**Who needs it, and why**
- A brand of educational robot kits needs a joint servo for small arms and walkers. Brackets held on one side twist, and plastic gears strip.
- Product: a position servo with metal gears, a driven output on one face and a passive pivot in line with it on the other.

**Performance**
- 180° of commanded travel, at 375°/s on 6 V.
- 1.37 N m at stall on 6 V, and 0.45 N m lasting: it holds, lifts and lowers 0.9 kg on a 50 mm arm in 25 °C room air.
- Survives full torque against either end of travel.
- Play at the output when new: 2° at most.
- Dry indoor use.

**Fit**
- Drops into a 41 × 20.3 mm bracket opening, with the output axis 10.2 mm from the case's lead end. The lead may project there.
- At most 45 mm between the bracket faces, shaft ends excluded. At most 65 g.
- Output: 25-tooth spline, 5.9 mm, with an M3 screw. Pivot: idler disc with a 6 mm bore, held by a 3 mm tapping screw.
- Brackets use 2 mm tapping screws. Output face: a pair 14 mm apart, 20.6 mm from the axis toward the far end, and one on the centre line at 27.6 mm. Pivot face: pairs 15 mm apart, at 13.1 and 28.1 mm toward the far end and 7.7 mm toward the lead.

**Electrical**
- 4.8 to 6 V, from an outlet limited to 3 A.
- Command pulses of 500 to 2,500 µs.
- 300 mm lead with a three-way 2.54 mm socket, supply in the middle.

**Commercial**
- 30,000 a year, at a contract cost of US$9 or less.
- Schools must be able to replace worn gears with hand tools.
- The maker is a small-drives firm with machining, gear cutting, pressing, moulding and electronics assembly. Its suppliers cover castings, sintered parts, springs, motors and catalogue hardware.

## Design

**1. What the joint has to carry**

- The lasting load is 0.9 × 9.81 × 0.05 = 0.44 N m. Stall is about three times that.
- On a 50 mm arm, stall means 1.37 / 0.05 = 27 N at the bracket.
- 375°/s is 62.5 rpm.

**2. A motor that stays inside 3 A**

I choose a carbon-brush, iron-core motor, Ø17 × 20 mm. A coreless motor would respond faster, but the US$9 aim rules it out.

- The motor gives 2.9 mN m per ampere and idles at 0.17 A. Held to 2.9 A, it delivers (2.9 − 0.17) × 2.9 = 7.9 mN m.
- The board gives it 5.5 V at most, for about 17,200 rpm free.
- I expect 69% through four greased stages. Torque then needs a ratio of at least 1.37 / (0.0079 × 0.69) = 251, and speed allows at most 17,200 / 62.5 = 275. I take 260:1.
- Height settles the can's length. Gear room and top face take 12.5 mm, the motor's seat 3.35, the can 20, its tags 2, clearance 1.25 and the floor 1.4: 40.5 mm. A 25 mm can would make 45.5 mm, over the limit.

**3. Folding 260:1 into a 20 mm width**

- Three stages would need about 6.4:1 each. A 64-tooth last wheel at module 0.5 is about 33 mm across, so it doesn't fit.
- Four stages in a straight row have centre distances that add up to 37.5 mm, before half a motor and half an output wheel. That is too long for the opening.
- So four spur stages fold back over two pins: 10:53, 10:48, 10:33 and 10:31. Gears 1 and 3 share the centre pin, 10.57 mm from the output. Motor and output axes end up 20.02 mm apart.
- The second pin stands only 0.7 mm from the motor's axis. A moulded hood covers the motor pinion and carries this pin, and wheel 2 is a bell that turns over the hood.
- Overlapping gears on different axes are at least 0.4 mm apart.

**4. Strong teeth at the slow end**

- Stall puts 1.37 / 0.00775 = 177 N on the output teeth. At module 0.5 and 4.2 mm face the unit load is 177 / (0.5 × 4.2) = 84 MPa, for an estimated 225 MPa at the root. Module 0.3 would raise both by two thirds, to about 375 MPa, which is too much for free-cutting brass.
- The stages therefore run at module 0.3, 0.3, 0.4 and 0.5, with faces of 0.8, 1.1, 2.2 and 4.2 mm.
- Wheels are brass, which cuts quickly. The two loaded pinions are heat-treated steel on bronze bushes. The first has only 0.48 mm between root and bore, no room for a bush, so it is bronze throughout.
- Each loaded mesh has 0.05 mm of backlash, because moulded centres scatter.

**5. Holding the output from both sides**

- The teeth push with 177 / cos 20° = 188 N. Two ball bearings, 9 mm apart between centres, share it. The teeth push 6.6 mm below the upper one, so the lower one takes 188 × 6.6 / 9 = 138 N.
- The lower bearing, 5 × 9 × 2.5, sits in a skirt under the output teeth, on a hollow post that lets the position sensor's shaft through. The upper, 6 × 10 × 2.5, sits in the top cover and reaches into its collar.
- A metal shaft right through the case would have to pass the sensor and the board. The pivot is instead a 6 mm boss moulded on the bottom cover. With all 27 N at its tip, it sees about 6 MPa where it leaves its shoulder.

**6. Knowing the angle, and ending it**

- A 5 kΩ potentiometer with 220° of travel covers the 194° between stops. A magnetic encoder would wear less but cost more.
- Its D-shaft enters an off-centre slot in the output gear, so it fits one way only, and is 0.04 mm tight so that it adds no play.
- A 2 mm hardened pin in the output gear, at 5.9 mm radius, meets a buttress in the top cover 7° beyond the commanded travel at each end. The force is 1.37 / 0.0059 = 232 N, over 1.75 × 2.1 mm of nylon: 63 MPa.

**7. Three case sections, no machining**

- Milled aluminium would mean 90,000 machined sections a year. At twice nylon's density it would also add about 14 g to a 59 g servo, over the 65 g limit. Moulds for glass-filled nylon, PA6-GF30, are paid for once and form bosses, stops and pivot in the same shot.
- Walls are about 1.2 mm, with 0.5 to 1.5° of draft. The cores reach up through the deck to form the undersides of hood and post.
- Moulded-in brass bushes hold both ends of the centre pin and the top of the second pin. They spread the load over 3 mm of width instead of 1.5.
- Four 2 × 33 mm screws pass through the top and middle sections and reach 5.5 mm into the bottom one.
- The motor pinion is pressed on, so schools change it together with the motor, and glue would prevent that. Two moulded pegs enter holes in the motor's face instead and stop it from turning. Even when it brakes with 3.5 A, it twists with only 3.5 × 2.9 = 10 mN m, or 1 N on each peg. A ring on the bottom cover keeps it on them.

**8. Heat, board and wires**

- The lasting current is 1.05 A, or 1.05² × 1.65 = 1.8 W in the winding. I estimate an 80 K rise. With a cold motor it gives (1.05 − 0.17) × 2.9 × 260 × 0.69 = 0.46 N m.
- The board carries a microcontroller and an H-bridge. It limits voltage, current and heating, and learns both stops at the final test, so no trimmer is needed. It lies beside the motor, between ledges and ribs.
- The lead is 3 × 26 AWG, rated 3 A, and a soft grommet grips it.
- The five inner wires are 26 to 34 mm long, so they can be joined with the board beside the case. No wire crosses the joint.
- The motor's two wires, one red and one black, go into a screw terminal on the board. Soldered, they would tie the motor to the servo for good.

**9. How the pieces are made**

- Case sections and grommet: injection moulded.
- Wheels and pinions: turned, reamed and hobbed from bar. Three hobs cover all stages.
- Output gear: turned in one piece and slotted, its spline milled on an indexer and its teeth hobbed.
- Bushes: turned and reamed.
- Board: etched, reflowed and programmed.
- Bought: motor, potentiometer, screw terminal, bearings, ground pins, screws, and lead with plug.

**10. Order of assembly**

1. Press pinions into wheels, bushes into the steel pinions, and the stop pin into the output gear. Ream the running bores last.
2. Press the lower bearing onto its post and the upper one into the top cover.
3. Screw the potentiometer under the deck.
4. Slide gear 1 in sideways under hood and post, then drop in both pins. Grease each gear as it goes in.
5. Lower gear 2, the output gear, then gear 3. Close the top cover.
6. Turn the servo over and set the motor, with its pinion on, on its two pegs.
7. Thread the lead, and solder it and the potentiometer's wires. Seat board and grommet, screw the motor's wires into their terminal, fit the bottom cover and drive the four screws. Let the board learn its stops, and test.

For service, the same four screws free both covers. The gears lift off in reverse order. The centre pin slides out by hand and frees gear 1. The motor comes out from below with its pinion, once its two wires are unscrewed.

**11. Check against the brief**

- Travel 180°: met, with stops at ±97°.
- Speed 375°/s: about 395°/s from the motor's free speed, before gear drag; to be tested.
- Stall 1.37 N m: 1.42 N m calculated for a cold motor. The margin hangs on the 69%, so to be tested.
- 0.45 N m lasting, and 0.9 kg on 50 mm at 25 °C: 0.46 N m calculated for a cold motor. A warm one gives less and leans on gear friction to hold; to be tested. Against steady friction without a pause, I expect only about 0.33 N m from a warm motor. That misses 0.45: it takes a stronger motor, or the buyer's word that such loads always pause, which I don't have yet.
- Full torque at the ends: 63 MPa in the nylon. Teeth and stop pin together put an estimated 173 N on the lower bearing, just over its static rating of 169 N: missed on that sum. A lower bearing with a higher rating must go in before release; then to be tested.
- Play of 2°: about 0.6° from the teeth and up to 1° from pins and bearings, estimated; to be tested.
- Opening 41 × 20.3 mm: met, 40.8 × 20.1, axis 10.2 mm from the lead end. That leaves only 0.2 mm each way for moulding scatter.
- 45 mm between faces: met, 40.5 over the case and 43.7 over collar and pivot shoulder.
- 65 g: met. The specification is 59 g, my sum of the pieces.
- Spline, pivot and bracket screws: met. The spline has 25 teeth on 5.9 mm and an M3 thread, the pivot is 6 mm with a 2.5 mm pilot. Bracket pilots of 1.7 mm lie at 20.6 and 27.6 mm on the output face, and at 13.1, 28.1 and 7.7 mm on the pivot face.
- 4.8 to 6 V, 3 A and command pulses: 2.9 A set in the firmware, which has yet to run on its chip; to be tested.
- Lead and socket: met, 300 mm with three ways at 2.54 mm, supply in the middle.
- Dry indoor use: met; the seams aren't sealed.
- Gears replaceable with hand tools: met. The output gear and gears 1 to 3 lift out, and the motor pinion comes with its motor as one spare. Screwdrivers are enough.
- 30,000 a year: moulding and bar work suit it, but eight hobbed gears per servo make 240,000 a year, and their machine hours have yet to be worked out.
- US$9: not costed; bought parts and machine time must be priced first. The brushed motor, potentiometer, moulded case and moulded pivot serve it.

Still open:

- Brass flanks see an estimated 1,150 MPa at stall and will bed in, so many stalls add play. The tooth roots of wheel 3 see up to an estimated 280 MPa. The output gear and wheel 3 need a harder alloy, or a life in stalls that is worked out and put to the buyer.
- The lower bearing's 138 N at a stall clear of the stops stands against a static rating of 169 N. A bracket that hangs on the spline alone can add 27 × 5 / 9 = 15 N, which the higher-rated bearing must carry too.
- There is no clutch, so shocks reach the teeth. The torque from a struck or falling arm must be calculated against their roots.
- Whoever changes the motor can swap its two wires. The arm then runs onto a stop and stays there until they are changed back. A keyed connector, or firmware that notices the wrong direction and cuts the motor, must prevent this; neither is in the model yet.

design.py (build123d, millimetres) builds the pieces and their assembly, and ends with product, the parts list, where each made piece names the folder of its shop programs. Its other words: bodies: what moves as one, the first standing still; joins: how the copies of a body hold; joints: a tree, each at 0 in the pose drawn; couples: gears, screws, belts and cables; cables: drawn only; order: each copy with the way it comes from, and how far; show: about six seconds of the product at work; yearly: how many are made in a year; spec: the ratings, loads, sizes and flows of such a product; drives: what moves each axis; tools: tool points with their payload. Part 1 of 2:

FILE: design.py
"""Dual-shaft metal-gear servo: 180 degrees, 1.37 N m at 6 V, 260:1 in four spur stages."""

import math

from build123d import *


# Pieces are drawn with Z along the output toward the spline, and X toward the lead.
# Heights count from the gear deck, places from the output axis.

# Case
LENGTH, WIDTH, CORNER_R = 40.8, 20.1, 1.5
TOP_H, MIDDLE_H, BOTTOM_H = 12.5, 17, 11
LEAD_END = 10.2
FAR_END = LEAD_END - LENGTH
MOUTH, BACK = -MIDDLE_H, -MIDDLE_H - BOTTOM_H
SEAM_CHAMFER, TOP_EDGE_R, BACK_EDGE_R = 0.1, 0.3, 1.1
DRAFT, COVER_DRAFT, BACK_DRAFT = 0.5, 1.5, 1
DECK_INSET = (MIDDLE_H - SEAM_CHAMFER) * math.tan(math.radians(DRAFT))
WALL, FACE_WALL, RIB, SKIN = 1.2, 1.4, 1.0, 0.85
CEILING, FLOOR = TOP_H - FACE_WALL, BACK + FACE_WALL
INNER_R, FLOOR_R, LIP_H = 0.6, 0.35, 1.0
PLAY, LEAD_IN, CHAMFER, EDGE = 0.05, 0.3, 0.2, 0.1
ROOM = 0.2  # wherever the scatter of two mouldings adds up
COLLAR_D, COLLAR_H, COLLAR_R, COLLAR_DRAFT, COLLAR_HOLE = 13, 1.6, 0.4, 3, 6.3
DIMPLE_X, DIMPLE_D, DIMPLE_DEPTH, PIP_D = -16.2, 2.4, 0.3, 1
BACK_DIMPLE_X = -10
IDLER_D, IDLER_H, IDLER_R = 6, 6, 0.4
IDLER_STEPS = [(12, 1.0), (7.6, 1.6)]  # shoulders under the idler disc, across and high
IDLER_PILOT, IDLER_PILOT_DEPTH = 2.5, 6.5  # for the disc's 3 mm tapping screw

# Case screws and bracket holes
SCREW_EDGE, SCREW_Y = 2.5, 7.5
SCREW_X = (LEAD_END - SCREW_EDGE, FAR_END + SCREW_EDGE)
SCREWS = [(x, side * SCREW_Y) for x in SCREW_X for side in (1, -1)]
SCREW_D, SCREW_HEAD_D, SCREW_HEAD_H = 2, 3.6, 1.3
SCREW_L, SCREW_THREAD_L, SCREW_PITCH, SCREW_POINT = 33, 8, 0.6, 0.4
POCKET_R, POCKET_DEPTH = 2.3, 2
SCREW_SEAT = TOP_H - POCKET_DEPTH
CLEAR_D, BOSS_D, MIDDLE_BOSS_D = 2.5, 4.2, 4.5  # at the wide ends of their draft
PILOT_D = 1.7
PILOT_DEPTH, PILOT_BOSS_D, TIP_ROOM = 4, 3.5, 0.6
MOUNT_X, MOUNT_PITCH = -27.6, 7
TOP_PILOTS = [(MOUNT_X, 0), (MOUNT_X + MOUNT_PITCH, MOUNT_PITCH), (MOUNT_X + MOUNT_PITCH, -MOUNT_PITCH)]
BACK_PILOTS = [(SCREW_X[1] + 2 * SCREW_Y, side * SCREW_Y) for side in (1, -1)]  # a 15 x 15 square with the far corners

# Gear stages from the motor on: module, the pinion's and the wheel's teeth, shift and backlash, and the wheel's face.
# The two loaded stages have coarse teeth. Pinion and wheel share their backlash, which takes up the scatter of the moulded centres.
BACKLASH, STEEL_BACKLASH, BRASS_BACKLASH, PRESSURE_ANGLE = 0.04, 0.02, 0.03, 20
STAGES = [(0.3, (10, 0.4, 0), (53, -0.4, BACKLASH), 0.8), (0.3, (10, 0.4, 0), (48, -0.23, BACKLASH), 1.1),
          (0.4, (10, 0.4, STEEL_BACKLASH), (33, 0, BRASS_BACKLASH), 2.2), (0.5, (10, 0.4, STEEL_BACKLASH), (31, 0.3, BRASS_BACKLASH), 4.2)]
PINION = [dict(module=m, teeth=z, shift=x, backlash=b, pressure_angle=PRESSURE_ANGLE) for m, (z, x, b), _, _ in STAGES]
WHEEL = [dict(module=m, teeth=z, shift=x, backlash=b, pressure_angle=PRESSURE_ANGLE) for m, _, (z, x, b), _ in STAGES]
FACE = [stage[3] for stage in STAGES]
RATIO = [z2 / z1 for _, (z1, _, _), (z2, _, _), _ in STAGES]
CENTRES = [9.45, 8.75, 10.57]  # of the shifted teeth: stage 1, stages 2 and 3, stage 4
CENTRE_X = -CENTRES[2]
SECOND_X = CENTRE_X - CENTRES[1]
MOTOR_X = CENTRE_X - CENTRES[0]
GREASE = "0.15 g of plastic-safe synthetic gear grease with PTFE, NLGI 2, on all teeth, pins and thrust faces"

# The gear stack. Each gap between overlapping gears is more than their end play, their tilt and 0.1 of moulding scatter together.
PAD_H, END_PLAY, GEAR_GAPS, TIP_GAP = 0.2, 0.15, (0.55, 0.45, 0.4), 0.3
PIN_D, CENTRE_PIN_L, SECOND_PIN_L = 1.5, 14, 8  # both pins are shut in between blind sockets
PIN_SHORT = 0.2  # the pins are bought ground to length: up to this much short, and never long
PIN_BUSH_D = 3  # knurled brass bushes are moulded in, and spread the pins' load in the nylon
DECK_BUSH_BORE, COVER_BUSH_BORE = 1.51, 1.52  # the centre pin lifts out by hand, and frees gear 1
SECOND_SOCKET = 1.52  # the second pin's foot carries only 30 N, or 11 MPa, and stands in the nylon
PIN_BOSS_D = PIN_BUSH_D + 2 * RIB
RUNNING_BORE = 1.53  # reamed last, once each gear is pressed together
BUSH_SEAT, BUSH_PRESS = 2.2, 0.02  # the steel pinions run on bronze bushes, which carry no torque and are reamed in their gears
PINION_BORE = [RUNNING_BORE, BUSH_SEAT, BUSH_SEAT]
SEAT_D = [3.2, 4.5, 5.5]  # the bores of wheels 1 to 3
BITE = 0.05  # the pinions' shortened teeth are oversize, and grip like a knurl
BELL_D, BELL_BORE, BELL_DEPTH, BELL_TOP = 10.2, 8.6, 3.7, 2
WHEEL_1_Z = PAD_H
WHEEL_2_Z = WHEEL_1_Z + FACE[0] + GEAR_GAPS[0]
WHEEL_4_Z = WHEEL_2_Z + FACE[1] + GEAR_GAPS[1]
WHEEL_3_Z = WHEEL_4_Z + FACE[3] + GEAR_GAPS[2]
STACK_TOP = WHEEL_3_Z + FACE[2]
PINION_2_Z = WHEEL_2_Z + BELL_DEPTH
PINION_L = [WHEEL_4_Z - PLAY - WHEEL_1_Z, STACK_TOP - PINION_2_Z, STACK_TOP - WHEEL_4_Z]
PINION_SEAT_L = [FACE[0], BELL_TOP, FACE[2]]
SOCKET_TOP = TOP_H - SKIN
COVER_BUSH_Z = STACK_TOP + END_PLAY
PIN_TOP = SOCKET_TOP - END_PLAY
CENTRE_PIN_Z, SECOND_PIN_Z = PIN_TOP - CENTRE_PIN_L, PIN_TOP - SECOND_PIN_L
DECK_BUSH_L, COVER_BUSH_L = PAD_H - CENTRE_PIN_Z, SOCKET_TOP - COVER_BUSH_Z
SECOND_BOSS_D = 3.3

# Output gear. The spline is the standard 25T servo spline, 5.9 across, with an M3 thread.
SPLINE_TEETH, SPLINE_ROOT_D = 25, 5.3  # square vees
SPLINE_D, SPLINE_L, SPLINE_TOP, SPLINE_CHAMFER = 5.9, 3, TOP_H + 5.8, 0.4
NECK_D, NECK_L = 5, 0.7
HORN_THREAD, HORN_PITCH, HORN_THREAD_L, HORN_DRILL, HORN_DRILL_L = 3, 0.5, 6, 2.5, 7.5
# The lower bearing lies in a skirt under the teeth. At stall it takes 138 N of their 188 N, and its static rating is 169 N.
UPPER_BEARING, LOWER_BEARING = (6, 10, 2.5), (5, 9, 2.5)  # MR106 and MR95: bore, outside, width
RING_WALL, CAGE_DEPTH = 0.55, 0.2
BEARING_PRESS = 0.06  # the standing rings go home against shoulders, in moulded seats that scatter by 0.05
BEARING_SLIP = 0.01  # the gear slides into both bearings, so that no pressing goes through the balls
SHOULDER_D, SKIRT_D = 6.6, 11  # wheel 3 passes the shoulder on its way in
OUTPUT_Z = WHEEL_2_Z
SKIRT_H = WHEEL_4_Z - OUTPUT_Z
BEARING_SEAT_TOP = TOP_H + COLLAR_H - SKIN - ROOM
UPPER_BEARING_Z = BEARING_SEAT_TOP - UPPER_BEARING[2]
RELIEF_D, RELIEF_DEPTH = 8, 0.3  # keeps the lower bearing's inner ring free
SLOT_L, SLOT_W, SLOT_DEPTH = 5, 2, 2.2  # off centre, so that the potentiometer's D-shaft enters one way only
TRAVEL, OVERRUN = 90, 7  # each way, and on to the stops
STOP_R, STOP_PIN_D, STOP_PIN_L, STOP_PIN_BORE = 5.9, 2, 6, 1.98  # the teeth behind the pin never come into mesh
STOP_PIN_Z = UPPER_BEARING_Z - LEAD_IN - END_PLAY - EDGE - STOP_PIN_L
STOP_PIN_ROOM = 0.3  # under the pin, which is pressed in to its height
STOP_FROM, STOP_SIZE, STOP_CRADLE = 5.1, (5.5, 6.5), 0.7  # clear of the bearing's way in
STOP_CORE_X, STOP_CORE_Y, STOP_CORE_L = -4.7, 7.4, 2.2
STOP_Z = WHEEL_3_Z

# The two supports on the deck, both cut away for wheel 1
MOTOR_HOOD = (4.8, 6.6, 2.3, 3.3, 1.0)  # bore, outside, ceiling, top, where the cut begins
POST_FOOT_D, POST_FOOT_H, POST_CUT = 9, OUTPUT_Z - TIP_GAP, -2.15
POST_BRACE = (2, 16.6)  # ties the post's foot to both sides
POST_SHOULDER_D, POST_BORE, POST_WINDOW = 6, 3.4, 1.25
POST_TOP = OUTPUT_Z + LOWER_BEARING[2] - EDGE

# Motor
MOTOR_D, MOTOR_L, MOTOR_NOSE_D, MOTOR_NOSE_H, MOTOR_SHAFT_D = 17, 20, 6, 1, 1.5
MOTOR_Z = CENTRE_PIN_Z - SKIN
MOTOR_PINION_Z, MOTOR_PINION_L, MOTOR_PINION_BORE = -0.2, 2.2, 1.48
TAG_X, TAG_Y, TAG_L, TAG_W, TAG_T = 4.6, 3.6, 2, 1.4, 0.3
CRADLE_X = (2.9, 4.9)  # where the cross wall runs into the sides, from the motor's axis
MOTOR_RING_D = (6.8, 8.6)
MOTOR_KEY_HOLE, MOTOR_KEY_PITCH, MOTOR_KEY_L = 2, 10, 0.8  # holes in the motor's face, for two pegs that keep it from turning
ARMATURE_D, ARMATURE_L, AIR_GAP = 11.5, 14, 0.2
CROSS_WALL_END = -15.3

# Potentiometer
POT_W, POT_H, POT_BUSH_D, POT_BUSH_H, POT_SHAFT_D = 10, 4.5, 6, 1, 3
POT_EAR_Y, POT_EAR_W, POT_EAR_T, POT_EAR_HOLE = 6.9, 3.2, 0.8, 1.9
POT_PIN_PITCH, POT_PIN_L, POT_PIN_Y = 1.5, 1.2, 3.2
POT_SCREW_D, POT_SCREW_HEAD_D, POT_SCREW_HEAD_H, POT_SCREW_L, POT_PILOT_D = 1.7, 3.2, 1.41, 5, 1.4
POT_WIPER_D, POT_WIPER_T = 8, 1
POT_GRIP = 0.04  # the acetal shaft is tight across its flat, and has no play in the slot
SLOT_Y = (POT_SHAFT_D - SLOT_W) / 2
POT_EAR_X = -1.5  # off centre, so that the body fits one way only
POT_EARS = [(POT_EAR_X, POT_EAR_Y), (POT_EAR_X, -POT_EAR_Y)]
POT_Z = -WALL - ROOM - POT_BUSH_H
POT_EAR_Z = POT_Z - POT_H + POT_EAR_T

# Board: it lies between ledges of the middle case and ribs of the bottom cover
BOARD_X, BOARD_W, BOARD_T, BOARD_Z = (-10, 8.7), 17.3, 1, -15
NOTCH_X, NOTCH_Y, NOTCH_R = 5.3, 5.1, 1
LEDGE_X, LEDGE_Y = (-7.5, 3.6), 7.7
TAB_Y, TAB_H = 4.2, 1.2
LEAD_PADS = [(3.9, k * 1.9) for k in (-1, 0, 1)]  # ground, supply, signal
TERMINAL, TERMINAL_X, TERMINAL_PITCH = (6.2, 5.6, 8.5), -6.6, 2.54  # takes the motor's wires; its screws face the bottom cover
TERMINAL_ENTRY, TERMINAL_HOLE, TERMINAL_SCREW_D = 3.4, (3, 1.4), 2  # the entries' height over the board, their depth and width
POT_PADS = [(-8.6, 5.1 + k * POT_PIN_PITCH) for k in (-1, 0, 1)]  # ground, wiper, 3.3 V

# Grommet and lead; sections are across (Y) by along the output (Z)
GROMMET_Z = MOUTH - 2.4
GROMMET_FLANGE, FLANGE_H, FLANGE_R = (7.4, 4.4), 1.5, 0.8
GROMMET_R, GROMMET_EDGE_R = 0.6, 0.25
GROMMET_ROOT, GROMMET_TIP, GROMMET_H = (6.8, 3.8), (5.0, 2.8), 6.2
GROMMET_NECK, GROMMET_GROOVE, GROMMET_INNER = (5.6, 2.8), 1.45, 1
CORE_D = 1.2
LEAD_GRIP, NECK_SQUEEZE = 0.2, 0.3  # the grommet is tight on the lead, and pinched by the case
LEAD_FUNNEL = 0.2  # the slot is wider than the lead at the tip, where that is threaded in
MOTOR_WIRE_D, POT_WIRE_D = 1.0, 0.7
MOTOR_LOOP_X, POT_LOOP_Y, POT_LOOP_DROP = -2, -2.5, 2.2  # where the wires turn back
PLUG, PLUG_PITCH, PLUG_KEY = (14, 7.9, 2.6), 2.54, 0.6  # JR servo socket
CONTACT_L, CONTACT_W, CONTACT_PIN, PLUG_NOSE, PLUG_MOUTH = 11, 1.7, 0.7, 1, 1

BASE = (Align.CENTER, Align.CENTER, Align.MIN)


def tip_d(gear):
    return gear["module"] * (gear["teeth"] + 2 + 2 * gear["shift"])


def tooth_gaps(module, teeth, shift, backlash, pressure_angle):
    """The gaps between involute teeth; a tooth stands on +X."""
    angle, pitch = math.radians(pressure_angle), module * teeth / 2
    base, root, past = pitch * math.cos(angle), pitch - module * (1.25 - shift), pitch + module * (1.05 + shift)
    thick = module * (math.pi / 2 + 2 * shift * math.tan(angle)) - backlash

    def flank(r, side):
        roll = math.acos(min(base / r, 1))
        half = math.pi / teeth - thick / (2 * pitch) - (math.tan(angle) - angle) + (math.tan(roll) - roll)
        return r * math.cos(half), side * r * math.sin(half)

    start = max(base, root)
    with BuildSketch() as gap:
        with BuildLine():
            for side in (1, -1):
                ThreePointArc(flank(start, side), flank(start + 0.45 * (past - start), side), flank(past, side))
                if root < base:
                    Line(flank(root, side), flank(base, side))
            ThreePointArc(flank(root, 1), (root, 0), flank(root, -1))
            ThreePointArc(flank(past, 1), (past, 0), flank(past, -1))
        make_face()
    return [gap.face().rotate(Axis.Z, (k + 0.5) * 360 / teeth) for k in range(teeth)]


def section(points):
    """Half the section of a turned piece, from (diameter, height) points."""
    with BuildSketch(Plane.XZ) as half:
        with BuildLine():
            Polyline([(d / 2, z) for d, z in points], close=True)
        make_face()
    return half.sketch


def outline(inset=0.0, r=None):
    """The case seen along the output, inset from its widest size."""
    with BuildSketch() as plan:
        with Locations((LEAD_END - LENGTH / 2, 0)):
            RectangleRounded(LENGTH - 2 * inset, WIDTH - 2 * inset, r or CORNER_R - inset)
    return plan.sketch


def drafted(sketch, root, end, angle=DRAFT):
    """A sketch drawn out from height root to height end, up or down, narrowing by its draft."""
    neutral = Plane((0, 0, root), z_dir=(0, 0, end - root))
    with BuildPart() as bodies:
        for face in sketch.faces():
            prism = extrude(face.moved(Location((0, 0, root))), amount=abs(end - root), dir=neutral.z_dir, mode=Mode.PRIVATE).solid()
            add(prism.draft(prism.faces().filter_by(Axis.Z, reverse=True), neutral, angle))
    return bodies.part


def peg(d, root, end, angle=DRAFT):
    """A round boss or core pin, d across at its root."""
    tip = d - 2 * abs(end - root) * math.tan(math.radians(angle))
    with BuildPart() as body:
        revolve(section([(0, root), (d, root), (tip, end), (0, end)]), Axis.Z)
    return body.part


def socket(d, mouth, end, lead=LEAD_IN):
    """A straight hole with a lead-in at its mouth."""
    with BuildPart() as body:
        revolve(section([(0, mouth), (d + 2 * lead, mouth), (d, mouth + math.copysign(lead, end - mouth)), (d, end), (0, end)]), Axis.Z)
    return body.part


def through_bore(d, length):
    """A bore that is chamfered at both ends."""
    with BuildPart() as body:
        revolve(section([(0, 0), (d + 2 * EDGE, 0), (d, EDGE), (d, length - EDGE), (d + 2 * EDGE, length), (0, length)]), Axis.Z)
    return body.part


def tied_boss(x, y, d, reach):
    """A boss that runs into the nearest wall, seen from above."""
    with BuildSketch() as plan:
        with Locations(Location((x, y), math.copysign(90, y) if y else 180)):
            Circle(d / 2)
            Rectangle(reach, d, align=(Align.MIN, Align.CENTER))
    return plan.sketch


def corners(r, reach):
    """The four corners of the case, rounded by r about the screws and running out by reach."""
    with BuildSketch() as plan:
        for x, y in SCREWS:
            with Locations((x + math.copysign(reach, x), y + math.copysign(reach, y))):
                RectangleRounded(2 * (r + reach), 2 * (r + reach), r)
    return plan.sketch


def blocks(places, w, h):
    with BuildSketch() as plan:
        with Locations(*places):
            Rectangle(w, h)
    return plan.sketch


def hood_core():
    """The room under the motor's hood: it is moulded through the deck."""
    return peg(MOTOR_HOOD[0], -WALL, MOTOR_HOOD[2])


def post_core():
    """The room under the post's overhang: it is moulded through the deck, with the bore."""
    with BuildSketch() as plan:
        with Locations((-POST_WINDOW / 2, 0)):
            SlotCenterToCenter(POST_WINDOW, POST_BORE)
    return drafted(plan.sketch, -WALL, OUTPUT_Z)


def pilot(face, end):
    """A blind hole for a bracket's screw, with its mouth broken."""
    with BuildPart() as hole:
        add(peg(PILOT_D, face, end))
        add(peg(PILOT_D + 2 * EDGE, face, face + math.copysign(2 * EDGE, end - face), 45))
    return hole.part


def dimple(face, floor):
    """A shallow mark with a pip at its middle."""
    with BuildPart() as mark:
        add(peg(DIMPLE_D, face, floor, 30))
        add(peg(PIP_D, floor, face + math.copysign(EDGE, floor - face), 30), mode=Mode.SUBTRACT)
    return mark.part


def lead_slot():
    """The grommet's slot: a funnel from the tip to the neck, which grips the lead."""
    with BuildPart() as slot:
        for x, more in ((0, -LEAD_GRIP), (GROMMET_H, LEAD_FUNNEL)):
            with BuildSketch(Plane.YZ.offset(x)):
                SlotOverall(3 * CORE_D + more, CORE_D + more)
        loft()
        extrude(slot.faces().sort_by(Axis.X)[0], amount=GROMMET_GROOVE + GROMMET_INNER)
    return slot.part


def grommet_notch():
    return drafted(blocks([(LEAD_END - WALL / 2, 0)], 3 * WALL, GROMMET_NECK[0] + PLAY), MOUTH, GROMMET_Z - GROMMET_NECK[1] / 2)


def stops():
    """Two cored buttresses that cradle the output's pin just beyond its travel, and run round wheel 3 into the sides."""
    with BuildSketch() as plan:
        with Locations(Rotation(0, 0, TRAVEL + OVERRUN)):
            with Locations((STOP_FROM, STOP_PIN_D / 2 - STOP_CRADLE)):
                Rectangle(*STOP_SIZE, align=Align.MIN)
            with Locations((STOP_R, 0)):
                Circle(STOP_PIN_D / 2, mode=Mode.SUBTRACT)
        with Locations((CENTRE_X, 0)):
            Circle(tip_d(WHEEL[2]) / 2 + TIP_GAP, mode=Mode.SUBTRACT)
        with Locations((STOP_CORE_X, STOP_CORE_Y)):
            RectangleRounded(STOP_CORE_L, STOP_CORE_L, INNER_R, align=(Align.CENTER, Align.MIN), mode=Mode.SUBTRACT)
        mirror(about=Plane.XZ)
    return plan.sketch


def make_top_cover():
    inner = DECK_INSET + WALL
    with BuildPart() as room:
        add(drafted(outline(inner, INNER_R), 0, CEILING))
        fillet(room.edges().group_by(Axis.Z)[-1], FLOOR_R)
        # Floors of the screw pockets, and the bosses under them
        add(drafted(corners(POCKET_R + RIB, POCKET_R), CEILING, SCREW_SEAT - WALL), mode=Mode.SUBTRACT)
        with Locations(*SCREWS):
            add(peg(BOSS_D, SCREW_SEAT, 0), mode=Mode.SUBTRACT)
        # Bosses for the bracket screws, the gear pins and the bearing
        for x, y in TOP_PILOTS:
            add(drafted(tied_boss(x, y, PILOT_BOSS_D, SCREW_EDGE), CEILING, TOP_H - PILOT_DEPTH - SKIN), mode=Mode.SUBTRACT)
        with Locations((CENTRE_X, 0), (SECOND_X, 0)):
            add(peg(PIN_BOSS_D, CEILING, COVER_BUSH_Z), mode=Mode.SUBTRACT)
        add(peg(UPPER_BEARING[1] + 2 * WALL, CEILING, UPPER_BEARING_Z - LEAD_IN), mode=Mode.SUBTRACT)
        add(drafted(stops(), CEILING, STOP_Z), mode=Mode.SUBTRACT)
    with BuildPart() as cover:
        add(drafted(outline(DECK_INSET), 0, TOP_H, COVER_DRAFT))
        chamfer(cover.edges().group_by(Axis.Z)[0], SEAM_CHAMFER)
        fillet(cover.edges().group_by(Axis.Z)[-1], TOP_EDGE_R)
        add(peg(COLLAR_D, TOP_H, TOP_H + COLLAR_H, COLLAR_DRAFT))
        fillet(cover.edges().group_by(Axis.Z)[-1], COLLAR_R)
        fillet([e for e in cover.edges().filter_by(GeomType.CIRCLE) if math.isclose(e.radius, COLLAR_D / 2)], TOP_EDGE_R)
        add(drafted(corners(POCKET_R, POCKET_R), TOP_H, SCREW_SEAT, COVER_DRAFT), mode=Mode.SUBTRACT)
        add(room.part, mode=Mode.SUBTRACT)
        # Bearing seat, relieved over the inner ring
        add(socket(UPPER_BEARING[1] - BEARING_PRESS, UPPER_BEARING_Z - LEAD_IN, BEARING_SEAT_TOP), mode=Mode.SUBTRACT)
        add(peg(UPPER_BEARING[1] - 2 * RING_WALL, BEARING_SEAT_TOP, BEARING_SEAT_TOP + ROOM), mode=Mode.SUBTRACT)
        add(peg(COLLAR_HOLE, BEARING_SEAT_TOP, TOP_H + COLLAR_H), mode=Mode.SUBTRACT)
        with Locations((CENTRE_X, 0), (SECOND_X, 0)):
            add(peg(PIN_BUSH_D, COVER_BUSH_Z, SOCKET_TOP, 0), mode=Mode.SUBTRACT)
        with Locations(*SCREWS):
            add(peg(CLEAR_D, 0, SCREW_SEAT), mode=Mode.SUBTRACT)
        with Locations(*TOP_PILOTS):
            add(pilot(TOP_H, TOP_H - PILOT_DEPTH), mode=Mode.SUBTRACT)
        with Locations((DIMPLE_X, 0)):
            add(dimple(TOP_H, TOP_H - DIMPLE_DEPTH), mode=Mode.SUBTRACT)
    return cover.part


def make_middle_case():
    pocket_r, post = (MOTOR_D + ROOM) / 2, LOWER_BEARING[0] + BEARING_PRESS
    with BuildPart() as room:
        add(drafted(outline(WALL, INNER_R), MOUTH, -WALL))
        fillet(room.edges().group_by(Axis.Z)[-1], FLOOR_R)
        with Locations(*SCREWS):
            add(peg(MIDDLE_BOSS_D, -WALL, MOUTH), mode=Mode.SUBTRACT)
        # Motor pocket: a curved cross wall, a rib at the far end and a seat for the motor's face
        with BuildSketch(mode=Mode.PRIVATE) as cross_wall:
            with Locations((MOTOR_X, 0)):
                Circle(pocket_r + WALL)
                Rectangle(2 * CRADLE_X[1], WIDTH)
                Circle(pocket_r, mode=Mode.SUBTRACT)
            with Locations((MOTOR_X + CRADLE_X[0], 0)):
                Rectangle(LENGTH, LENGTH, align=(Align.MAX, Align.CENTER), mode=Mode.SUBTRACT)
        add(drafted(cross_wall.sketch, -WALL, CROSS_WALL_END), mode=Mode.SUBTRACT)
        add(drafted(blocks([(MOTOR_X - pocket_r - RIB, 0)], 2 * RIB, WALL), -WALL, CROSS_WALL_END), mode=Mode.SUBTRACT)
        with Locations((MOTOR_X, 0)):
            add(peg(MOTOR_NOSE_D + 2 * RIB, -WALL, MOTOR_Z), mode=Mode.SUBTRACT)
        # Two pegs on bosses enter the motor's face and keep it from turning
        with Locations(*[(MOTOR_X, side * MOTOR_KEY_PITCH / 2) for side in (1, -1)]):
            add(peg(MOTOR_KEY_HOLE - ROOM + 2 * RIB, -WALL, MOTOR_Z), mode=Mode.SUBTRACT)
            add(peg(MOTOR_KEY_HOLE - ROOM, MOTOR_Z, MOTOR_Z - MOTOR_KEY_L), mode=Mode.SUBTRACT)
        with Locations((CENTRE_X, 0)):
            add(peg(PIN_BOSS_D, -WALL, MOTOR_Z), mode=Mode.SUBTRACT)
        # Seat and bosses for the potentiometer, and ledges for the board
        add(peg(POT_BUSH_D + 2 * RIB, -WALL, POT_Z + ROOM), mode=Mode.SUBTRACT)
        for x, y in POT_EARS:
            add(drafted(tied_boss(x, y, PILOT_BOSS_D, SCREW_EDGE), -WALL, POT_EAR_Z), mode=Mode.SUBTRACT)
        ledges = [(x, side * (LEDGE_Y + RIB)) for x in LEDGE_X for side in (1, -1)]
        add(drafted(blocks(ledges, WALL, 2 * WALL), -WALL, BOARD_Z + BOARD_T), mode=Mode.SUBTRACT)
    # The lip centres the top cover; it is open beside wheel 1, which slides in there
    with BuildPart() as lip:
        extrude(outline(DECK_INSET + WALL + ROOM / 2, INNER_R), amount=LIP_H)
        chamfer(lip.edges().group_by(Axis.Z)[-1], LEAD_IN)
        with BuildSketch():
            add(outline(DECK_INSET + WALL + ROOM / 2 + SKIN, INNER_R))
            with Locations(*SCREWS):
                Circle(BOSS_D / 2 + SKIN, mode=Mode.SUBTRACT)
                Circle(BOSS_D / 2)
            with Locations((CENTRE_X, 0)):
                Rectangle(tip_d(WHEEL[0]) + 2 * LEAD_IN, WIDTH)
            Rectangle(RIB, WIDTH, mode=Mode.SUBTRACT)
        extrude(amount=LIP_H, mode=Mode.SUBTRACT)
    with BuildPart() as case:
        add(drafted(outline(), MOUTH + SEAM_CHAMFER, 0))
        add(drafted(outline(), MOUTH + SEAM_CHAMFER, MOUTH, 45))
        chamfer(case.edges().group_by(Axis.Z)[-1], SEAM_CHAMFER)
        add(room.part, mode=Mode.SUBTRACT)
        add(lip.part)
        # The hood over the motor pinion carries the second pin
        with BuildSketch(mode=Mode.PRIVATE) as hood:
            with Locations((MOTOR_X, 0)):
                Circle(MOTOR_HOOD[1] / 2)
            with Locations((MOTOR_X + MOTOR_HOOD[4], 0)):
                Rectangle(WIDTH, WIDTH, align=(Align.MIN, Align.CENTER), mode=Mode.SUBTRACT)
        add(drafted(hood.sketch, 0, MOTOR_HOOD[3]))
        with Locations((SECOND_X, 0)):
            add(peg(SECOND_BOSS_D, MOTOR_HOOD[2], PINION_2_Z))
        # The lower bearing's post stands on a braced foot and a shoulder, round the potentiometer's shaft
        for d, high in ((POST_FOOT_D, POST_FOOT_H), (POST_SHOULDER_D, OUTPUT_Z)):
            with BuildSketch(mode=Mode.PRIVATE) as step:
                Circle(d / 2)
                if d == POST_FOOT_D:
                    Rectangle(*POST_BRACE)
                with Locations((POST_CUT, 0)):
                    Rectangle(WIDTH, WIDTH, align=(Align.MAX, Align.CENTER), mode=Mode.SUBTRACT)
            add(drafted(step.sketch, 0, high))
        revolve(section([(0, OUTPUT_Z), (post, OUTPUT_Z), (post, POST_TOP - LEAD_IN), (post - LEAD_IN, POST_TOP), (0, POST_TOP)]), Axis.Z)
        add(post_core(), mode=Mode.SUBTRACT)
        add(peg(POST_BORE - EDGE, OUTPUT_Z, POST_TOP), mode=Mode.SUBTRACT)
        add(socket(POT_BUSH_D + PLAY, POT_Z + ROOM, -WALL, EDGE), mode=Mode.SUBTRACT)
        with Locations((MOTOR_X, 0)):
            add(hood_core(), mode=Mode.SUBTRACT)
            add(socket(MOTOR_NOSE_D + PLAY, MOTOR_Z, -WALL, CHAMFER), mode=Mode.SUBTRACT)
        # Pin sockets
        with Locations((CENTRE_X, 0)):
            add(peg(PIN_BOSS_D, 0, PAD_H))
            add(peg(PIN_BUSH_D, PAD_H, CENTRE_PIN_Z, 0), mode=Mode.SUBTRACT)
        with Locations((SECOND_X, 0)):
            add(socket(SECOND_SOCKET, PINION_2_Z, SECOND_PIN_Z, CHAMFER), mode=Mode.SUBTRACT)
        with Locations(*SCREWS):
            add(peg(CLEAR_D, MOUTH, 0), mode=Mode.SUBTRACT)
        with Locations(*POT_EARS):
            add(peg(POT_PILOT_D, POT_EAR_Z, POT_EAR_Z - POT_EAR_T + POT_SCREW_L + TIP_ROOM), mode=Mode.SUBTRACT)
        # The tongue closes the grommet's notch, and pinches its neck
        with BuildSketch(Plane.XY.offset(MOUTH)):
            with Locations((LEAD_END - WALL, 0)):
                Rectangle(WALL - SEAM_CHAMFER, GROMMET_NECK[0] - ROOM, align=(Align.MIN, Align.CENTER))
        extrude(amount=GROMMET_Z + GROMMET_NECK[1] / 2 - NECK_SQUEEZE - MOUTH)
    return case.part


def make_bottom_cover():
    inner = WALL + 2 * PLAY
    thread_end = SCREW_SEAT - SCREW_L - TIP_ROOM
    with BuildPart() as room:
        add(drafted(outline(inner, INNER_R), MOUTH, FLOOR))
        fillet(room.edges().group_by(Axis.Z)[0], FLOOR_R)
        with Locations(*SCREWS):
            add(peg(BOSS_D, FLOOR, MOUTH), mode=Mode.SUBTRACT)
        # Bosses for the bracket screws; their caps taper to clear the motor
        for x, y in BACK_PILOTS:
            add(drafted(tied_boss(x, y, PILOT_BOSS_D, SCREW_EDGE), FLOOR, BACK + PILOT_DEPTH), mode=Mode.SUBTRACT)
            add(drafted(tied_boss(x, y, PILOT_BOSS_D - ROOM, SCREW_EDGE), BACK + PILOT_DEPTH, BACK + PILOT_DEPTH + SKIN, 30), mode=Mode.SUBTRACT)
        # A ring backs the motor up
        with Locations((MOTOR_X, 0)):
            add(peg(MOTOR_RING_D[1], FLOOR, MOTOR_Z - MOTOR_L - ROOM), mode=Mode.SUBTRACT)
            add(peg(MOTOR_RING_D[0], MOTOR_Z - MOTOR_L - ROOM, FLOOR))
        # The shoulder is cored from inside, round the end of the idler's pilot
        add(peg(IDLER_STEPS[0][0] - 2 * FACE_WALL, FLOOR, FLOOR - IDLER_STEPS[0][1], 15))
        add(peg(IDLER_PILOT + 2 * WALL, FLOOR - IDLER_STEPS[0][1], FLOOR, 15), mode=Mode.SUBTRACT)
    with BuildPart() as cover:
        add(drafted(outline(), MOUTH, BACK, BACK_DRAFT))
        chamfer(cover.edges().group_by(Axis.Z)[-1], SEAM_CHAMFER)
        fillet(cover.edges().group_by(Axis.Z)[0], BACK_EDGE_R)
        # Idler boss on its two shoulders
        for d, high in IDLER_STEPS:
            add(peg(d, BACK, BACK - high, COLLAR_DRAFT))
        add(peg(IDLER_D, BACK, BACK - IDLER_H))
        fillet(cover.edges().group_by(Axis.Z)[0], IDLER_R)
        shoulder, collar = cover.faces().filter_by(Plane.XY).sort_by(Axis.Z)[1:3]
        fillet([*shoulder.inner_wires()[0].edges(), *collar.outer_wire().edges()], TOP_EDGE_R)
        add(room.part, mode=Mode.SUBTRACT)
        # Ribs hold the board down and, with the tabs at both ends, centre the cover in the middle case
        reach = WIDTH / 2 - WALL - LEDGE_Y
        ribs = [(x, side * (LEDGE_Y + reach / 2)) for x in LEDGE_X for side in (1, -1)]
        add(drafted(blocks(ribs, WALL, reach), FLOOR, BOARD_Z - ROOM))
        chamfer(cover.edges().filter_by(Axis.X).group_by(Axis.Z)[-1], CHAMFER)
        tabs = [(x, side * TAB_Y) for x in (LEAD_END - WALL - RIB / 2, FAR_END + WALL + RIB / 2) for side in (1, -1)]
        add(drafted(blocks(tabs, RIB, WALL), FLOOR, MOUTH + TAB_H))
        chamfer(cover.edges().filter_by(Axis.Y).group_by(Axis.Z)[-2], CHAMFER)
        with Locations(*SCREWS):
            add(socket(PILOT_D, MOUTH, thread_end), mode=Mode.SUBTRACT)
        with Locations(*SCREWS, *BACK_PILOTS):
            add(pilot(BACK, BACK + PILOT_DEPTH), mode=Mode.SUBTRACT)
        with Locations((BACK_DIMPLE_X, 0)):
            add(dimple(BACK, BACK + DIMPLE_DEPTH), mode=Mode.SUBTRACT)
        add(socket(IDLER_PILOT, BACK - IDLER_H, BACK - IDLER_H + IDLER_PILOT_DEPTH), mode=Mode.SUBTRACT)
        add(grommet_notch(), mode=Mode.SUBTRACT)
    return cover.part


def make_grommet():
    """Along X, with the case's outer face at X = 0."""
    with BuildPart() as grommet:
        with BuildSketch(Plane.YZ):
            RectangleRounded(*GROMMET_FLANGE, FLANGE_R)
        extrude(amount=FLANGE_H)
        fillet(grommet.edges().group_by(Axis.X)[-1], GROMMET_EDGE_R)
        for x, size in ((FLANGE_H, GROMMET_ROOT), (GROMMET_H, GROMMET_TIP)):
            with BuildSketch(Plane.YZ.offset(x)):
                RectangleRounded(*size, GROMMET_R)
        loft()
        fillet(grommet.edges().group_by(Axis.X)[-1], GROMMET_EDGE_R)
        with BuildSketch(Plane.YZ):
            RectangleRounded(*GROMMET_NECK, GROMMET_EDGE_R)
        extrude(amount=-GROMMET_GROOVE)
        with BuildSketch(Plane.YZ.offset(-GROMMET_GROOVE)):
            RectangleRounded(*GROMMET_ROOT, FLANGE_R)
        extrude(amount=-GROMMET_INNER)
        add(lead_slot(), mode=Mode.SUBTRACT)
    return grommet.part


def output_profile():
    """The outside of the output gear from its skirt up, as (diameter, height)."""
    rim, journal, wheel = tip_d(WHEEL[3]), UPPER_BEARING[0] - BEARING_SLIP, SKIRT_H + FACE[3]
    shoulder, top = UPPER_BEARING_Z - END_PLAY - OUTPUT_Z, SPLINE_TOP - OUTPUT_Z
    spline, neck = top - SPLINE_L, top - SPLINE_L - NECK_L
    return [(SKIRT_D, 0), (SKIRT_D + 2 * SKIRT_H, SKIRT_H), (rim - 2 * EDGE, SKIRT_H), (rim, SKIRT_H + EDGE), (rim, wheel - EDGE), (rim - 2 * EDGE, wheel),
            (SHOULDER_D, wheel), (SHOULDER_D, shoulder), (journal, shoulder), (journal, neck - CHAMFER), (journal - 2 * CHAMFER, neck),
            (NECK_D, neck), (NECK_D, spline), (SPLINE_D, spline), (SPLINE_D, top - SPLINE_CHAMFER), (SPLINE_D - 2 * SPLINE_CHAMFER, top)]


def make_output_gear():
    top, recess, wheel, pin_foot = SPLINE_TOP - OUTPUT_Z, LOWER_BEARING[2] + RELIEF_DEPTH, SKIRT_H + FACE[3], STOP_PIN_Z - OUTPUT_Z
    with BuildPart() as gear:
        revolve(section([(0, 0), *output_profile(), (0, top)]), Axis.Z)
        extrude(tooth_gaps(**WHEEL[3]), amount=wheel, dir=(0, 0, 1), mode=Mode.SUBTRACT)
        with BuildSketch(Plane.XY.offset(top)):
            with PolarLocations(SPLINE_ROOT_D / 2, SPLINE_TEETH):
                Polygon((0, 0), (SPLINE_CHAMFER, -SPLINE_CHAMFER), (SPLINE_CHAMFER, SPLINE_CHAMFER), align=None)
        extrude(amount=-SPLINE_L, mode=Mode.SUBTRACT)
        # Lower bearing's seat, and the slot that turns the potentiometer, with its lead-in
        add(socket(LOWER_BEARING[1] + BEARING_SLIP, 0, LOWER_BEARING[2], CHAMFER), mode=Mode.SUBTRACT)
        Cylinder(RELIEF_D / 2, recess, align=BASE, mode=Mode.SUBTRACT)
        with BuildSketch(Plane.XY.offset(recess)):
            with Locations((0, SLOT_Y)):
                SlotOverall(SLOT_L, SLOT_W)
        extrude(amount=SLOT_DEPTH, mode=Mode.SUBTRACT)
        chamfer(gear.edges(Select.LAST).group_by(Axis.Z)[0], LEAD_IN)
        # The stop pin's hole
        with Locations((STOP_R, 0)):
            add(socket(STOP_PIN_BORE, wheel, pin_foot - STOP_PIN_ROOM, EDGE), mode=Mode.SUBTRACT)
        # M3 for the horn screw
        add(socket(HORN_THREAD, top, top - HORN_THREAD_L, CHAMFER), mode=Mode.SUBTRACT)
        add(peg(HORN_DRILL, top, top - HORN_DRILL_L, 0), mode=Mode.SUBTRACT)
    return gear.part


def flat_wheel(k):
    with BuildPart() as wheel:
        Cylinder(tip_d(WHEEL[k]) / 2, FACE[k], align=BASE)
        add(socket(SEAT_D[k], FACE[k], 0, EDGE), mode=Mode.SUBTRACT)
        extrude(tooth_gaps(**WHEEL[k]), amount=FACE[k], dir=(0, 0, 1), mode=Mode.SUBTRACT)
    return wheel.part


def make_first_wheel():
    return flat_wheel(0)


def make_second_wheel():
    """A bell: it covers the hood over the motor pinion."""
    rim, top = tip_d(WHEEL[1]), BELL_DEPTH + BELL_TOP
    with BuildPart() as wheel:
        revolve(section([(0, 0), (rim, 0), (rim, FACE[1]), (BELL_D, FACE[1]), (BELL_D, top - LEAD_IN), (BELL_D - 2 * LEAD_IN, top), (0, top)]), Axis.Z)
        add(socket(BELL_BORE, 0, BELL_DEPTH), mode=Mode.SUBTRACT)
        add(socket(SEAT_D[1], top, BELL_DEPTH, EDGE), mode=Mode.SUBTRACT)
        extrude(tooth_gaps(**WHEEL[1]), amount=FACE[1], dir=(0, 0, 1), mode=Mode.SUBTRACT)
    return wheel.part


def make_third_wheel():
    return flat_wheel(2)


def pinion_profile(k):
    """The outside of the pinion of gear k + 1 from its seat on, as (diameter, height)."""
    seat, rim, step, top = SEAT_D[k] + BITE, tip_d(PINION[k + 1]), PINION_SEAT_L[k], PINION_L[k]
    return [(seat - 2 * EDGE, 0), (seat, EDGE), (seat, step), (rim, step), (rim, top - EDGE), (rim - 2 * EDGE, top)]


def stepped_pinion(k):
    with BuildPart() as pinion:
        revolve(section([(0, 0), *pinion_profile(k), (0, PINION_L[k])]), Axis.Z)
        add(through_bore(PINION_BORE[k], PINION_L[k]), mode=Mode.SUBTRACT)
        extrude(tooth_gaps(**PINION[k + 1]), amount=PINION_L[k], dir=(0, 0, 1), mode=Mode.SUBTRACT)
    return pinion.part


def make_first_pinion():
    return stepped_pinion(0)


def make_second_pinion():
    return stepped_pinion(1)


def make_third_pinion():
    return stepped_pinion(2)


def bush(length):
    with BuildPart() as sleeve:
        Cylinder((BUSH_SEAT + BUSH_PRESS) / 2, length, align=BASE)
        chamfer(sleeve.edges().filter_by(GeomType.CIRCLE).sort_by(Axis.Z)[-1], EDGE)
        add(socket(RUNNING_BORE, 0, length, EDGE), mode=Mode.SUBTRACT)
    return sleeve.part


def make_second_bush():
    return bush(PINION_L[1])


def make_third_bush():
    return bush(PINION_L[2])


def pin_bush(bore, length):
    """Knurled outside; the pin enters at Z = 0."""
    with BuildPart() as sleeve:
        Cylinder(PIN_BUSH_D / 2, length, align=BASE)
        add(socket(bore, 0, length, EDGE), mode=Mode.SUBTRACT)
    return sleeve.part


def make_deck_bush():
    return pin_bush(DECK_BUSH_BORE, DECK_BUSH_L)


def make_cover_bush():
    return pin_bush(COVER_BUSH_BORE, COVER_BUSH_L)


def make_motor_pinion():
    with BuildPart() as pinion:
        Cylinder(tip_d(PINION[0]) / 2, MOTOR_PINION_L, align=BASE)
        chamfer(pinion.edges().filter_by(GeomType.CIRCLE).sort_by(Axis.Z)[-1], EDGE)
        add(through_bore(MOTOR_PINION_BORE, MOTOR_PINION_L), mode=Mode.SUBTRACT)
        extrude(tooth_gaps(**PINION[0]), amount=MOTOR_PINION_L, dir=(0, 0, 1), mode=Mode.SUBTRACT)
    return pinion.part


def board_outline():
    with BuildSketch() as plan:
        with Locations((BOARD_X[0], 0)):
            Rectangle(BOARD_X[1] - BOARD_X[0], BOARD_W, align=(Align.MIN, Align.CENTER))
        for side in (1, -1):
            with Locations((NOTCH_X + BOSS_D, side * (NOTCH_Y + BOSS_D))):
                RectangleRounded(2 * BOSS_D, 2 * BOSS_D, NOTCH_R, mode=Mode.SUBTRACT)
    return plan.sketch


def make_board():
    """With the motor's screw terminal, drawn in one with it."""
    with BuildPart() as board:
        extrude(board_outline(), amount=BOARD_T)
        with Locations((TERMINAL_X, 0, BOARD_T)):
            Box(*TERMINAL, align=BASE)
        for side in (1, -1):
            with Locations((TERMINAL_X + TERMINAL[0] / 2, side * TERMINAL_PITCH / 2, BOARD_T + TERMINAL_ENTRY)):
                Box(TERMINAL_HOLE[0], TERMINAL_HOLE[1], TERMINAL_HOLE[1], align=(Align.MAX, Align.CENTER, Align.CENTER), mode=Mode.SUBTRACT)
            with Locations((TERMINAL_X, side * TERMINAL_PITCH / 2, BOARD_T + TERMINAL[2])):
                Cylinder(TERMINAL_SCREW_D / 2, TERMINAL_SCREW_D, align=(Align.CENTER, Align.CENTER, Align.MAX), mode=Mode.SUBTRACT)
    return board.part


# Bought parts

def make_pin(d, length):
    with BuildPart() as pin:
        Cylinder(d / 2, length, align=BASE)
        chamfer(pin.edges().filter_by(GeomType.CIRCLE), d / 10)
    return pin.part


def make_tapping_screw(d, length, head_d, head_h, point):
    with BuildPart() as screw:
        revolve(section([(0, -length), (d - point, -length), (d, point - length), (d, 0), (head_d, 0), (head_d, head_h), (0, head_h)]), Axis.Z)
        fillet(screw.edges().group_by(Axis.Z)[-1], 0.7 * head_h)
        with BuildSketch(mode=Mode.PRIVATE) as cross:
            Rectangle(d, d / 4)
            Rectangle(d / 4, d)
        add(drafted(cross.sketch, head_h, head_h / 3, 5), mode=Mode.SUBTRACT)
    return screw.part


def make_inner_ring(bore, outside, width):
    with BuildPart() as ring:
        Cylinder(bore / 2 + RING_WALL, width, align=BASE)
        Cylinder(bore / 2, width, align=BASE, mode=Mode.SUBTRACT)
        chamfer(ring.edges().filter_by(GeomType.CIRCLE).group_by(SortBy.RADIUS)[0], EDGE)
    return ring.part


def make_outer_ring(bore, outside, width):
    """With its balls and cage, drawn as one ring."""
    race, cage = outside - 2 * RING_WALL, bore + 2 * RING_WALL + PLAY
    with BuildPart() as ring:
        revolve(section([(race, 0), (outside, 0), (outside, width), (race, width), (race, width - CAGE_DEPTH),
                         (cage, width - CAGE_DEPTH), (cage, CAGE_DEPTH), (race, CAGE_DEPTH)]), Axis.Z)
        chamfer(ring.edges().filter_by(GeomType.CIRCLE).group_by(SortBy.RADIUS)[-1], EDGE)
    return ring.part


def make_motor_can():
    """Its front face is Z = 0."""
    with BuildPart() as can:
        with Locations((0, 0, -MOTOR_L)):
            Cylinder(MOTOR_D / 2, MOTOR_L, align=BASE)
        fillet(can.edges().group_by(Axis.Z)[-1], INNER_R)
        with Locations((0, 0, -MOTOR_L - MOTOR_NOSE_H)):
            Cylinder(MOTOR_NOSE_D / 2, MOTOR_L + 2 * MOTOR_NOSE_H, align=BASE)
        with Locations(*[(TAG_X, side * TAG_Y, -MOTOR_L - TAG_L) for side in (1, -1)]):
            Box(TAG_T, TAG_W, TAG_L, align=BASE)
        with Locations(*[(0, side * MOTOR_KEY_PITCH / 2, 0) for side in (1, -1)]):
            Cylinder(MOTOR_KEY_HOLE / 2, MOTOR_KEY_L + ROOM, align=(Align.CENTER, Align.CENTER, Align.MAX), mode=Mode.SUBTRACT)
        with Locations((0, 0, -MOTOR_L)):
            Cylinder((MOTOR_SHAFT_D + PLAY) / 2, MOTOR_L + MOTOR_NOSE_H, align=BASE, mode=Mode.SUBTRACT)
        with Locations((0, 0, -MOTOR_L / 2)):
            Cylinder(ARMATURE_D / 2 + AIR_GAP, ARMATURE_L + END_PLAY, mode=Mode.SUBTRACT)
    return can.part


def make_motor_rotor():
    with BuildPart() as rotor:
        with Locations((0, 0, PLAY - MOTOR_L)):
            Cylinder(MOTOR_SHAFT_D / 2, MOTOR_L - PLAY + MOTOR_PINION_Z + MOTOR_PINION_L - MOTOR_Z, align=BASE)
        chamfer(rotor.edges().group_by(Axis.Z)[-1], EDGE)
        with Locations((0, 0, -MOTOR_L / 2)):
            Cylinder(ARMATURE_D / 2, ARMATURE_L)
    return rotor.part


def make_potentiometer():
    """Its front face is Z = 0."""
    with BuildPart() as pot:
        with BuildSketch():
            RectangleRounded(POT_W, POT_W, INNER_R)
        extrude(amount=-POT_H)
        Cylinder(POT_BUSH_D / 2, POT_BUSH_H, align=BASE)
        chamfer(pot.edges().group_by(Axis.Z)[-1], CHAMFER)
        with BuildSketch(Plane.XY.offset(-POT_H)):
            with Locations((POT_EAR_X, 0)):
                SlotCenterToCenter(2 * POT_EAR_Y, POT_EAR_W, rotation=90)
            with Locations(*POT_EARS):
                Circle(POT_EAR_HOLE / 2, mode=Mode.SUBTRACT)
        extrude(amount=POT_EAR_T)
        with Locations(*[(k * POT_PIN_PITCH, POT_PIN_Y, -POT_H - POT_PIN_L) for k in (-1, 0, 1)]):
            Box(POT_WIRE_D, TAG_T, POT_PIN_L, align=BASE)
        with Locations((0, 0, POT_EAR_T - POT_H)):
            Cylinder((POT_SHAFT_D + PLAY) / 2, POT_H + POT_BUSH_H, align=BASE, mode=Mode.SUBTRACT)
            Cylinder(POT_WIPER_D / 2 + PLAY, POT_WIPER_T + PLAY, align=BASE, mode=Mode.SUBTRACT)
    return pot.part


def make_potentiometer_shaft():
    """With its wiper disc, and a flat for the output gear's slot."""
    flat = OUTPUT_Z + LOWER_BEARING[2] - POT_Z
    with BuildPart() as shaft:
        with Locations((0, 0, POT_EAR_T - POT_H)):
            Cylinder(POT_WIPER_D / 2, POT_WIPER_T, align=BASE)
            Cylinder(POT_SHAFT_D / 2, flat + SLOT_DEPTH + POT_H - POT_EAR_T, align=BASE)
        with Locations((0, -SLOT_W - POT_GRIP, flat)):
            Box(POT_SHAFT_D, POT_SHAFT_D, SLOT_DEPTH, align=BASE, mode=Mode.SUBTRACT)
        chamfer(shaft.edges().group_by(Axis.Z)[-1], LEAD_IN)
    return shaft.part


def make_plug():
    """The lead enters at X = 0; two bevelled edges key it."""
    with BuildPart() as plug:
        Box(*PLUG, align=(Align.MIN, Align.CENTER, Align.CENTER))
        chamfer(plug.edges().filter_by(Axis.X).group_by(Axis.Z)[-1], PLUG_KEY)
        with Locations(*[(0, k * PLUG_PITCH, 0) for k in (-1, 0, 1)]):
            Box(PLUG[0] - PLUG_NOSE, CONTACT_W, CONTACT_W, align=(Align.MIN, Align.CENTER, Align.CENTER), mode=Mode.SUBTRACT)
            Box(PLUG[0], PLUG_MOUTH, PLUG_MOUTH, align=(Align.MIN, Align.CENTER, Align.CENTER), mode=Mode.SUBTRACT)
    return plug.part


def make_contact():
    with BuildPart() as contact:
        Box(CONTACT_L, CONTACT_W, CONTACT_W, align=(Align.MAX, Align.CENTER, Align.CENTER))
        Box(CONTACT_L / 2, CONTACT_PIN, CONTACT_PIN, align=(Align.MAX, Align.CENTER, Align.CENTER), mode=Mode.SUBTRACT)
    return contact.part


SERVO = Location((TOP_H, 0, -FAR_END), (0, -90, 0))
UP, DOWN = [-1, 0, 0], [1, 0, 0]
# The lead, 300 long, outside the grommet: place, heading, and the way across its three cores
LEAD_RUN = [((36.1, 0, 52.2), (1, 0, 1), (0, 1, 0)), ((48, 0, 57.4), (1, 0, 0.17), (0, 1, 0.3)), ((68, 0, 57.8), (1, 0, -0.08), (0, 1, 0.3)),
            ((93, 0, 30), (0.2, 0, -1), (0, 1, 0)), ((112, 0, CORE_D / 2), (1, 0, 0), (0, 1, 0)),
            ((141, 25, CORE_D / 2), (0, 1, 0), (-1, 0, 0)), ((117, 50, CORE_D / 2), (-1, 0, 0), (0, -1, 0)),
            ((90, 25, CORE_D / 2), (-0.4, -1, 0), (1, -0.4, 0)), ((76, -2, PLUG[2] / 2), (-0.4, -1, 0), (1, -0.4, 0))]
PLUG_AT = Location((73, -9.5, PLUG[2] / 2), (0, 0, -112))


def at(x=0.0, y=0.0, z=0.0, turn=0.0, flipped=False):
    return SERVO * Location((x, y, z)) * Rotation(0, 0, turn) * Rotation(180 * flipped, 0, 0)


def point(x, y, z):
    return [round(v, 3) for v in at(x, y, z).position]


def meshed(turn, gear, mate, way):
    """How far the mate, which lies in direction way, is turned so that its gap takes the gear's tooth."""
    return way + 180 + 180 / mate["teeth"] - (turn - way) * gear["teeth"] / mate["teeth"]

TURN_3 = meshed(0, WHEEL[3], PINION[3], 180)
TURN_2 = meshed(TURN_3, WHEEL[2], PINION[2], 180)
TURN_1 = meshed(TURN_2, WHEEL[1], PINION[1], 0)
TURN_MOTOR = meshed(TURN_1, WHEEL[0], PINION[0], 180)

if __name__ == "__main__":
    case_screw = make_tapping_screw(SCREW_D, SCREW_L, SCREW_HEAD_D, SCREW_HEAD_H, SCREW_POINT)
    pot_screw = make_tapping_screw(POT_SCREW_D, POT_SCREW_L, POT_SCREW_HEAD_D, POT_SCREW_HEAD_H, 0.8 * POT_SCREW_D)
    contact, cover_bush = make_contact(), make_cover_bush()
    assembly = Compound(children=[
        at() * make_middle_case(),  # Middle case-1
        at() * make_top_cover(),  # Top cover-1
        at() * make_bottom_cover(),  # Bottom cover-1
        at(LEAD_END, 0, GROMMET_Z) * make_grommet(),  # Grommet-1
        *[at(x, y, SCREW_SEAT) * case_screw for x, y in SCREWS],  # Case screw
        at(z=OUTPUT_Z) * make_output_gear(),  # Output gear-1
        at(STOP_R, 0, STOP_PIN_Z) * make_pin(STOP_PIN_D, STOP_PIN_L),  # Stop pin-1
        at(z=UPPER_BEARING_Z) * make_inner_ring(*UPPER_BEARING),  # Upper bearing inner ring-1
        at(z=UPPER_BEARING_Z) * make_outer_ring(*UPPER_BEARING),  # Upper bearing outer ring-1
        at(z=OUTPUT_Z) * make_inner_ring(*LOWER_BEARING),  # Lower bearing inner ring-1
        at(z=OUTPUT_Z) * make_outer_ring(*LOWER_BEARING),  # Lower bearing outer ring-1
        at(CENTRE_X, 0, PAD_H, flipped=True) * make_deck_bush(),  # Deck bush-1
        *[at(x, 0, COVER_BUSH_Z) * cover_bush for x in (CENTRE_X, SECOND_X)],  # Cover bush
        at(CENTRE_X, 0, CENTRE_PIN_Z) * make_pin(PIN_D, CENTRE_PIN_L),  # Centre pin-1
        at(SECOND_X, 0, SECOND_PIN_Z) * make_pin(PIN_D, SECOND_PIN_L),  # Second pin-1
        at(CENTRE_X, 0, WHEEL_1_Z, TURN_1) * make_first_wheel(),  # First wheel-1
        at(CENTRE_X, 0, WHEEL_1_Z, TURN_1) * make_first_pinion(),  # First pinion-1
        at(SECOND_X, 0, WHEEL_2_Z, TURN_2) * make_second_wheel(),  # Second wheel-1
        at(SECOND_X, 0, PINION_2_Z, TURN_2) * make_second_pinion(),  # Second pinion-1
        at(SECOND_X, 0, PINION_2_Z) * make_second_bush(),  # Second bush-1
        at(CENTRE_X, 0, STACK_TOP, TURN_3, flipped=True) * make_third_wheel(),  # Third wheel-1
        at(CENTRE_X, 0, STACK_TOP, TURN_3, flipped=True) * make_third_pinion(),  # Third pinion-1
        at(CENTRE_X, 0, WHEEL_4_Z) * make_third_bush(),  # Third bush-1
        at(MOTOR_X, 0, MOTOR_Z) * make_motor_can(),  # Motor-1
        at(MOTOR_X, 0, MOTOR_Z) * make_motor_rotor(),  # Motor rotor-1
        at(MOTOR_X, 0, MOTOR_PINION_Z, TURN_MOTOR) * make_motor_pinion(),  # Motor pinion-1
        at(z=POT_Z) * make_potentiometer(),  # Potentiometer-1
        at(z=POT_Z) * make_potentiometer_shaft(),  # Potentiometer shaft-1
        *[at(x, y, POT_EAR_Z - POT_EAR_T, flipped=True) * pot_screw for x, y in POT_EARS],  # Potentiometer screw
        at(z=BOARD_Z + BOARD_T, flipped=True) * make_board(),  # Board-1
        PLUG_AT * make_plug(),  # Plug-1
        *[PLUG_AT * Location((PLUG[0] - PLUG_NOSE, k * PLUG_PITCH, 0)) * contact for k in (-1, 0, 1)],  # Plug contact
    ])


def heading(x, y, z):
    return [-z, y, x]


def inside(*stations):
    """Stations of a wire, each a place and a heading in the pieces' frame."""
    return [["case", point(*place), heading(*way)] for place, way in stations]


def lead_core(k):
    (x, y), across, entry = LEAD_PADS[k + 1], k * CORE_D, LEAD_END - GROMMET_GROOVE - GROMMET_INNER
    core = inside(((x, y, BOARD_Z), (0, 0, -1)), ((entry, across, GROMMET_Z), (1, 0, 0)), ((LEAD_END + GROMMET_H - FLANGE_H, across, GROMMET_Z), (1, 0, 0)))
    for place, way, side in LEAD_RUN:
        core.append(["case", list(Vector(place) + Vector(side).normalized() * across), list(way)])
    end = PLUG_AT * Location((PLUG[0] - PLUG_NOSE - CONTACT_L, k * PLUG_PITCH, 0))
    return [*core, ["case", list(end.position), list(Plane(PLUG_AT).x_dir)]]


def motor_wire(side):
    """From its tag along the bottom cover, and back in a loop into the screw terminal."""
    lane, low, high = side * TERMINAL_PITCH / 2, MOTOR_Z - MOTOR_L - TAG_L + MOTOR_WIRE_D / 2, BOARD_Z - TERMINAL_ENTRY
    bend, end = (high - low) / 2, TERMINAL_X + TERMINAL[0] / 2 - TERMINAL_HOLE[0]
    return inside(((MOTOR_X + TAG_X + TAG_T / 2, side * TAG_Y, low), (1, 0, 0)), ((MOTOR_LOOP_X, lane, low), (1, 0, 0)), ((MOTOR_LOOP_X + bend, lane, low + bend), (0, 0, 1)),
                  ((MOTOR_LOOP_X, lane, high), (-1, 0, 0)), ((end, lane, high), (-1, 0, 0)))


def pot_wire(k):
    """From its pin in a flat loop between potentiometer and board; the three wires lie one above another."""
    (x, y), start, pin_end = POT_PADS[k + 1], k * POT_PIN_PITCH, POT_Z - POT_H - POT_PIN_L
    level, r = pin_end - POT_LOOP_DROP - (1 - k) * POT_WIRE_D, (start - x) / 2
    return inside(((start, POT_PIN_Y, pin_end), (0, 0, -1)), ((start, POT_PIN_Y + level - pin_end, level), (0, -1, 0)), ((start, POT_LOOP_Y, level), (0, -1, 0)),
                  ((x + r, POT_LOOP_Y - r, level), (-1, 0, 0)), ((x, POT_LOOP_Y, level), (0, 1, 0)), ((x, y + BOARD_Z + BOARD_T - level, level), (0, 1, 0)),
                  ((x, y, BOARD_Z + BOARD_T), (0, 0, -1)))
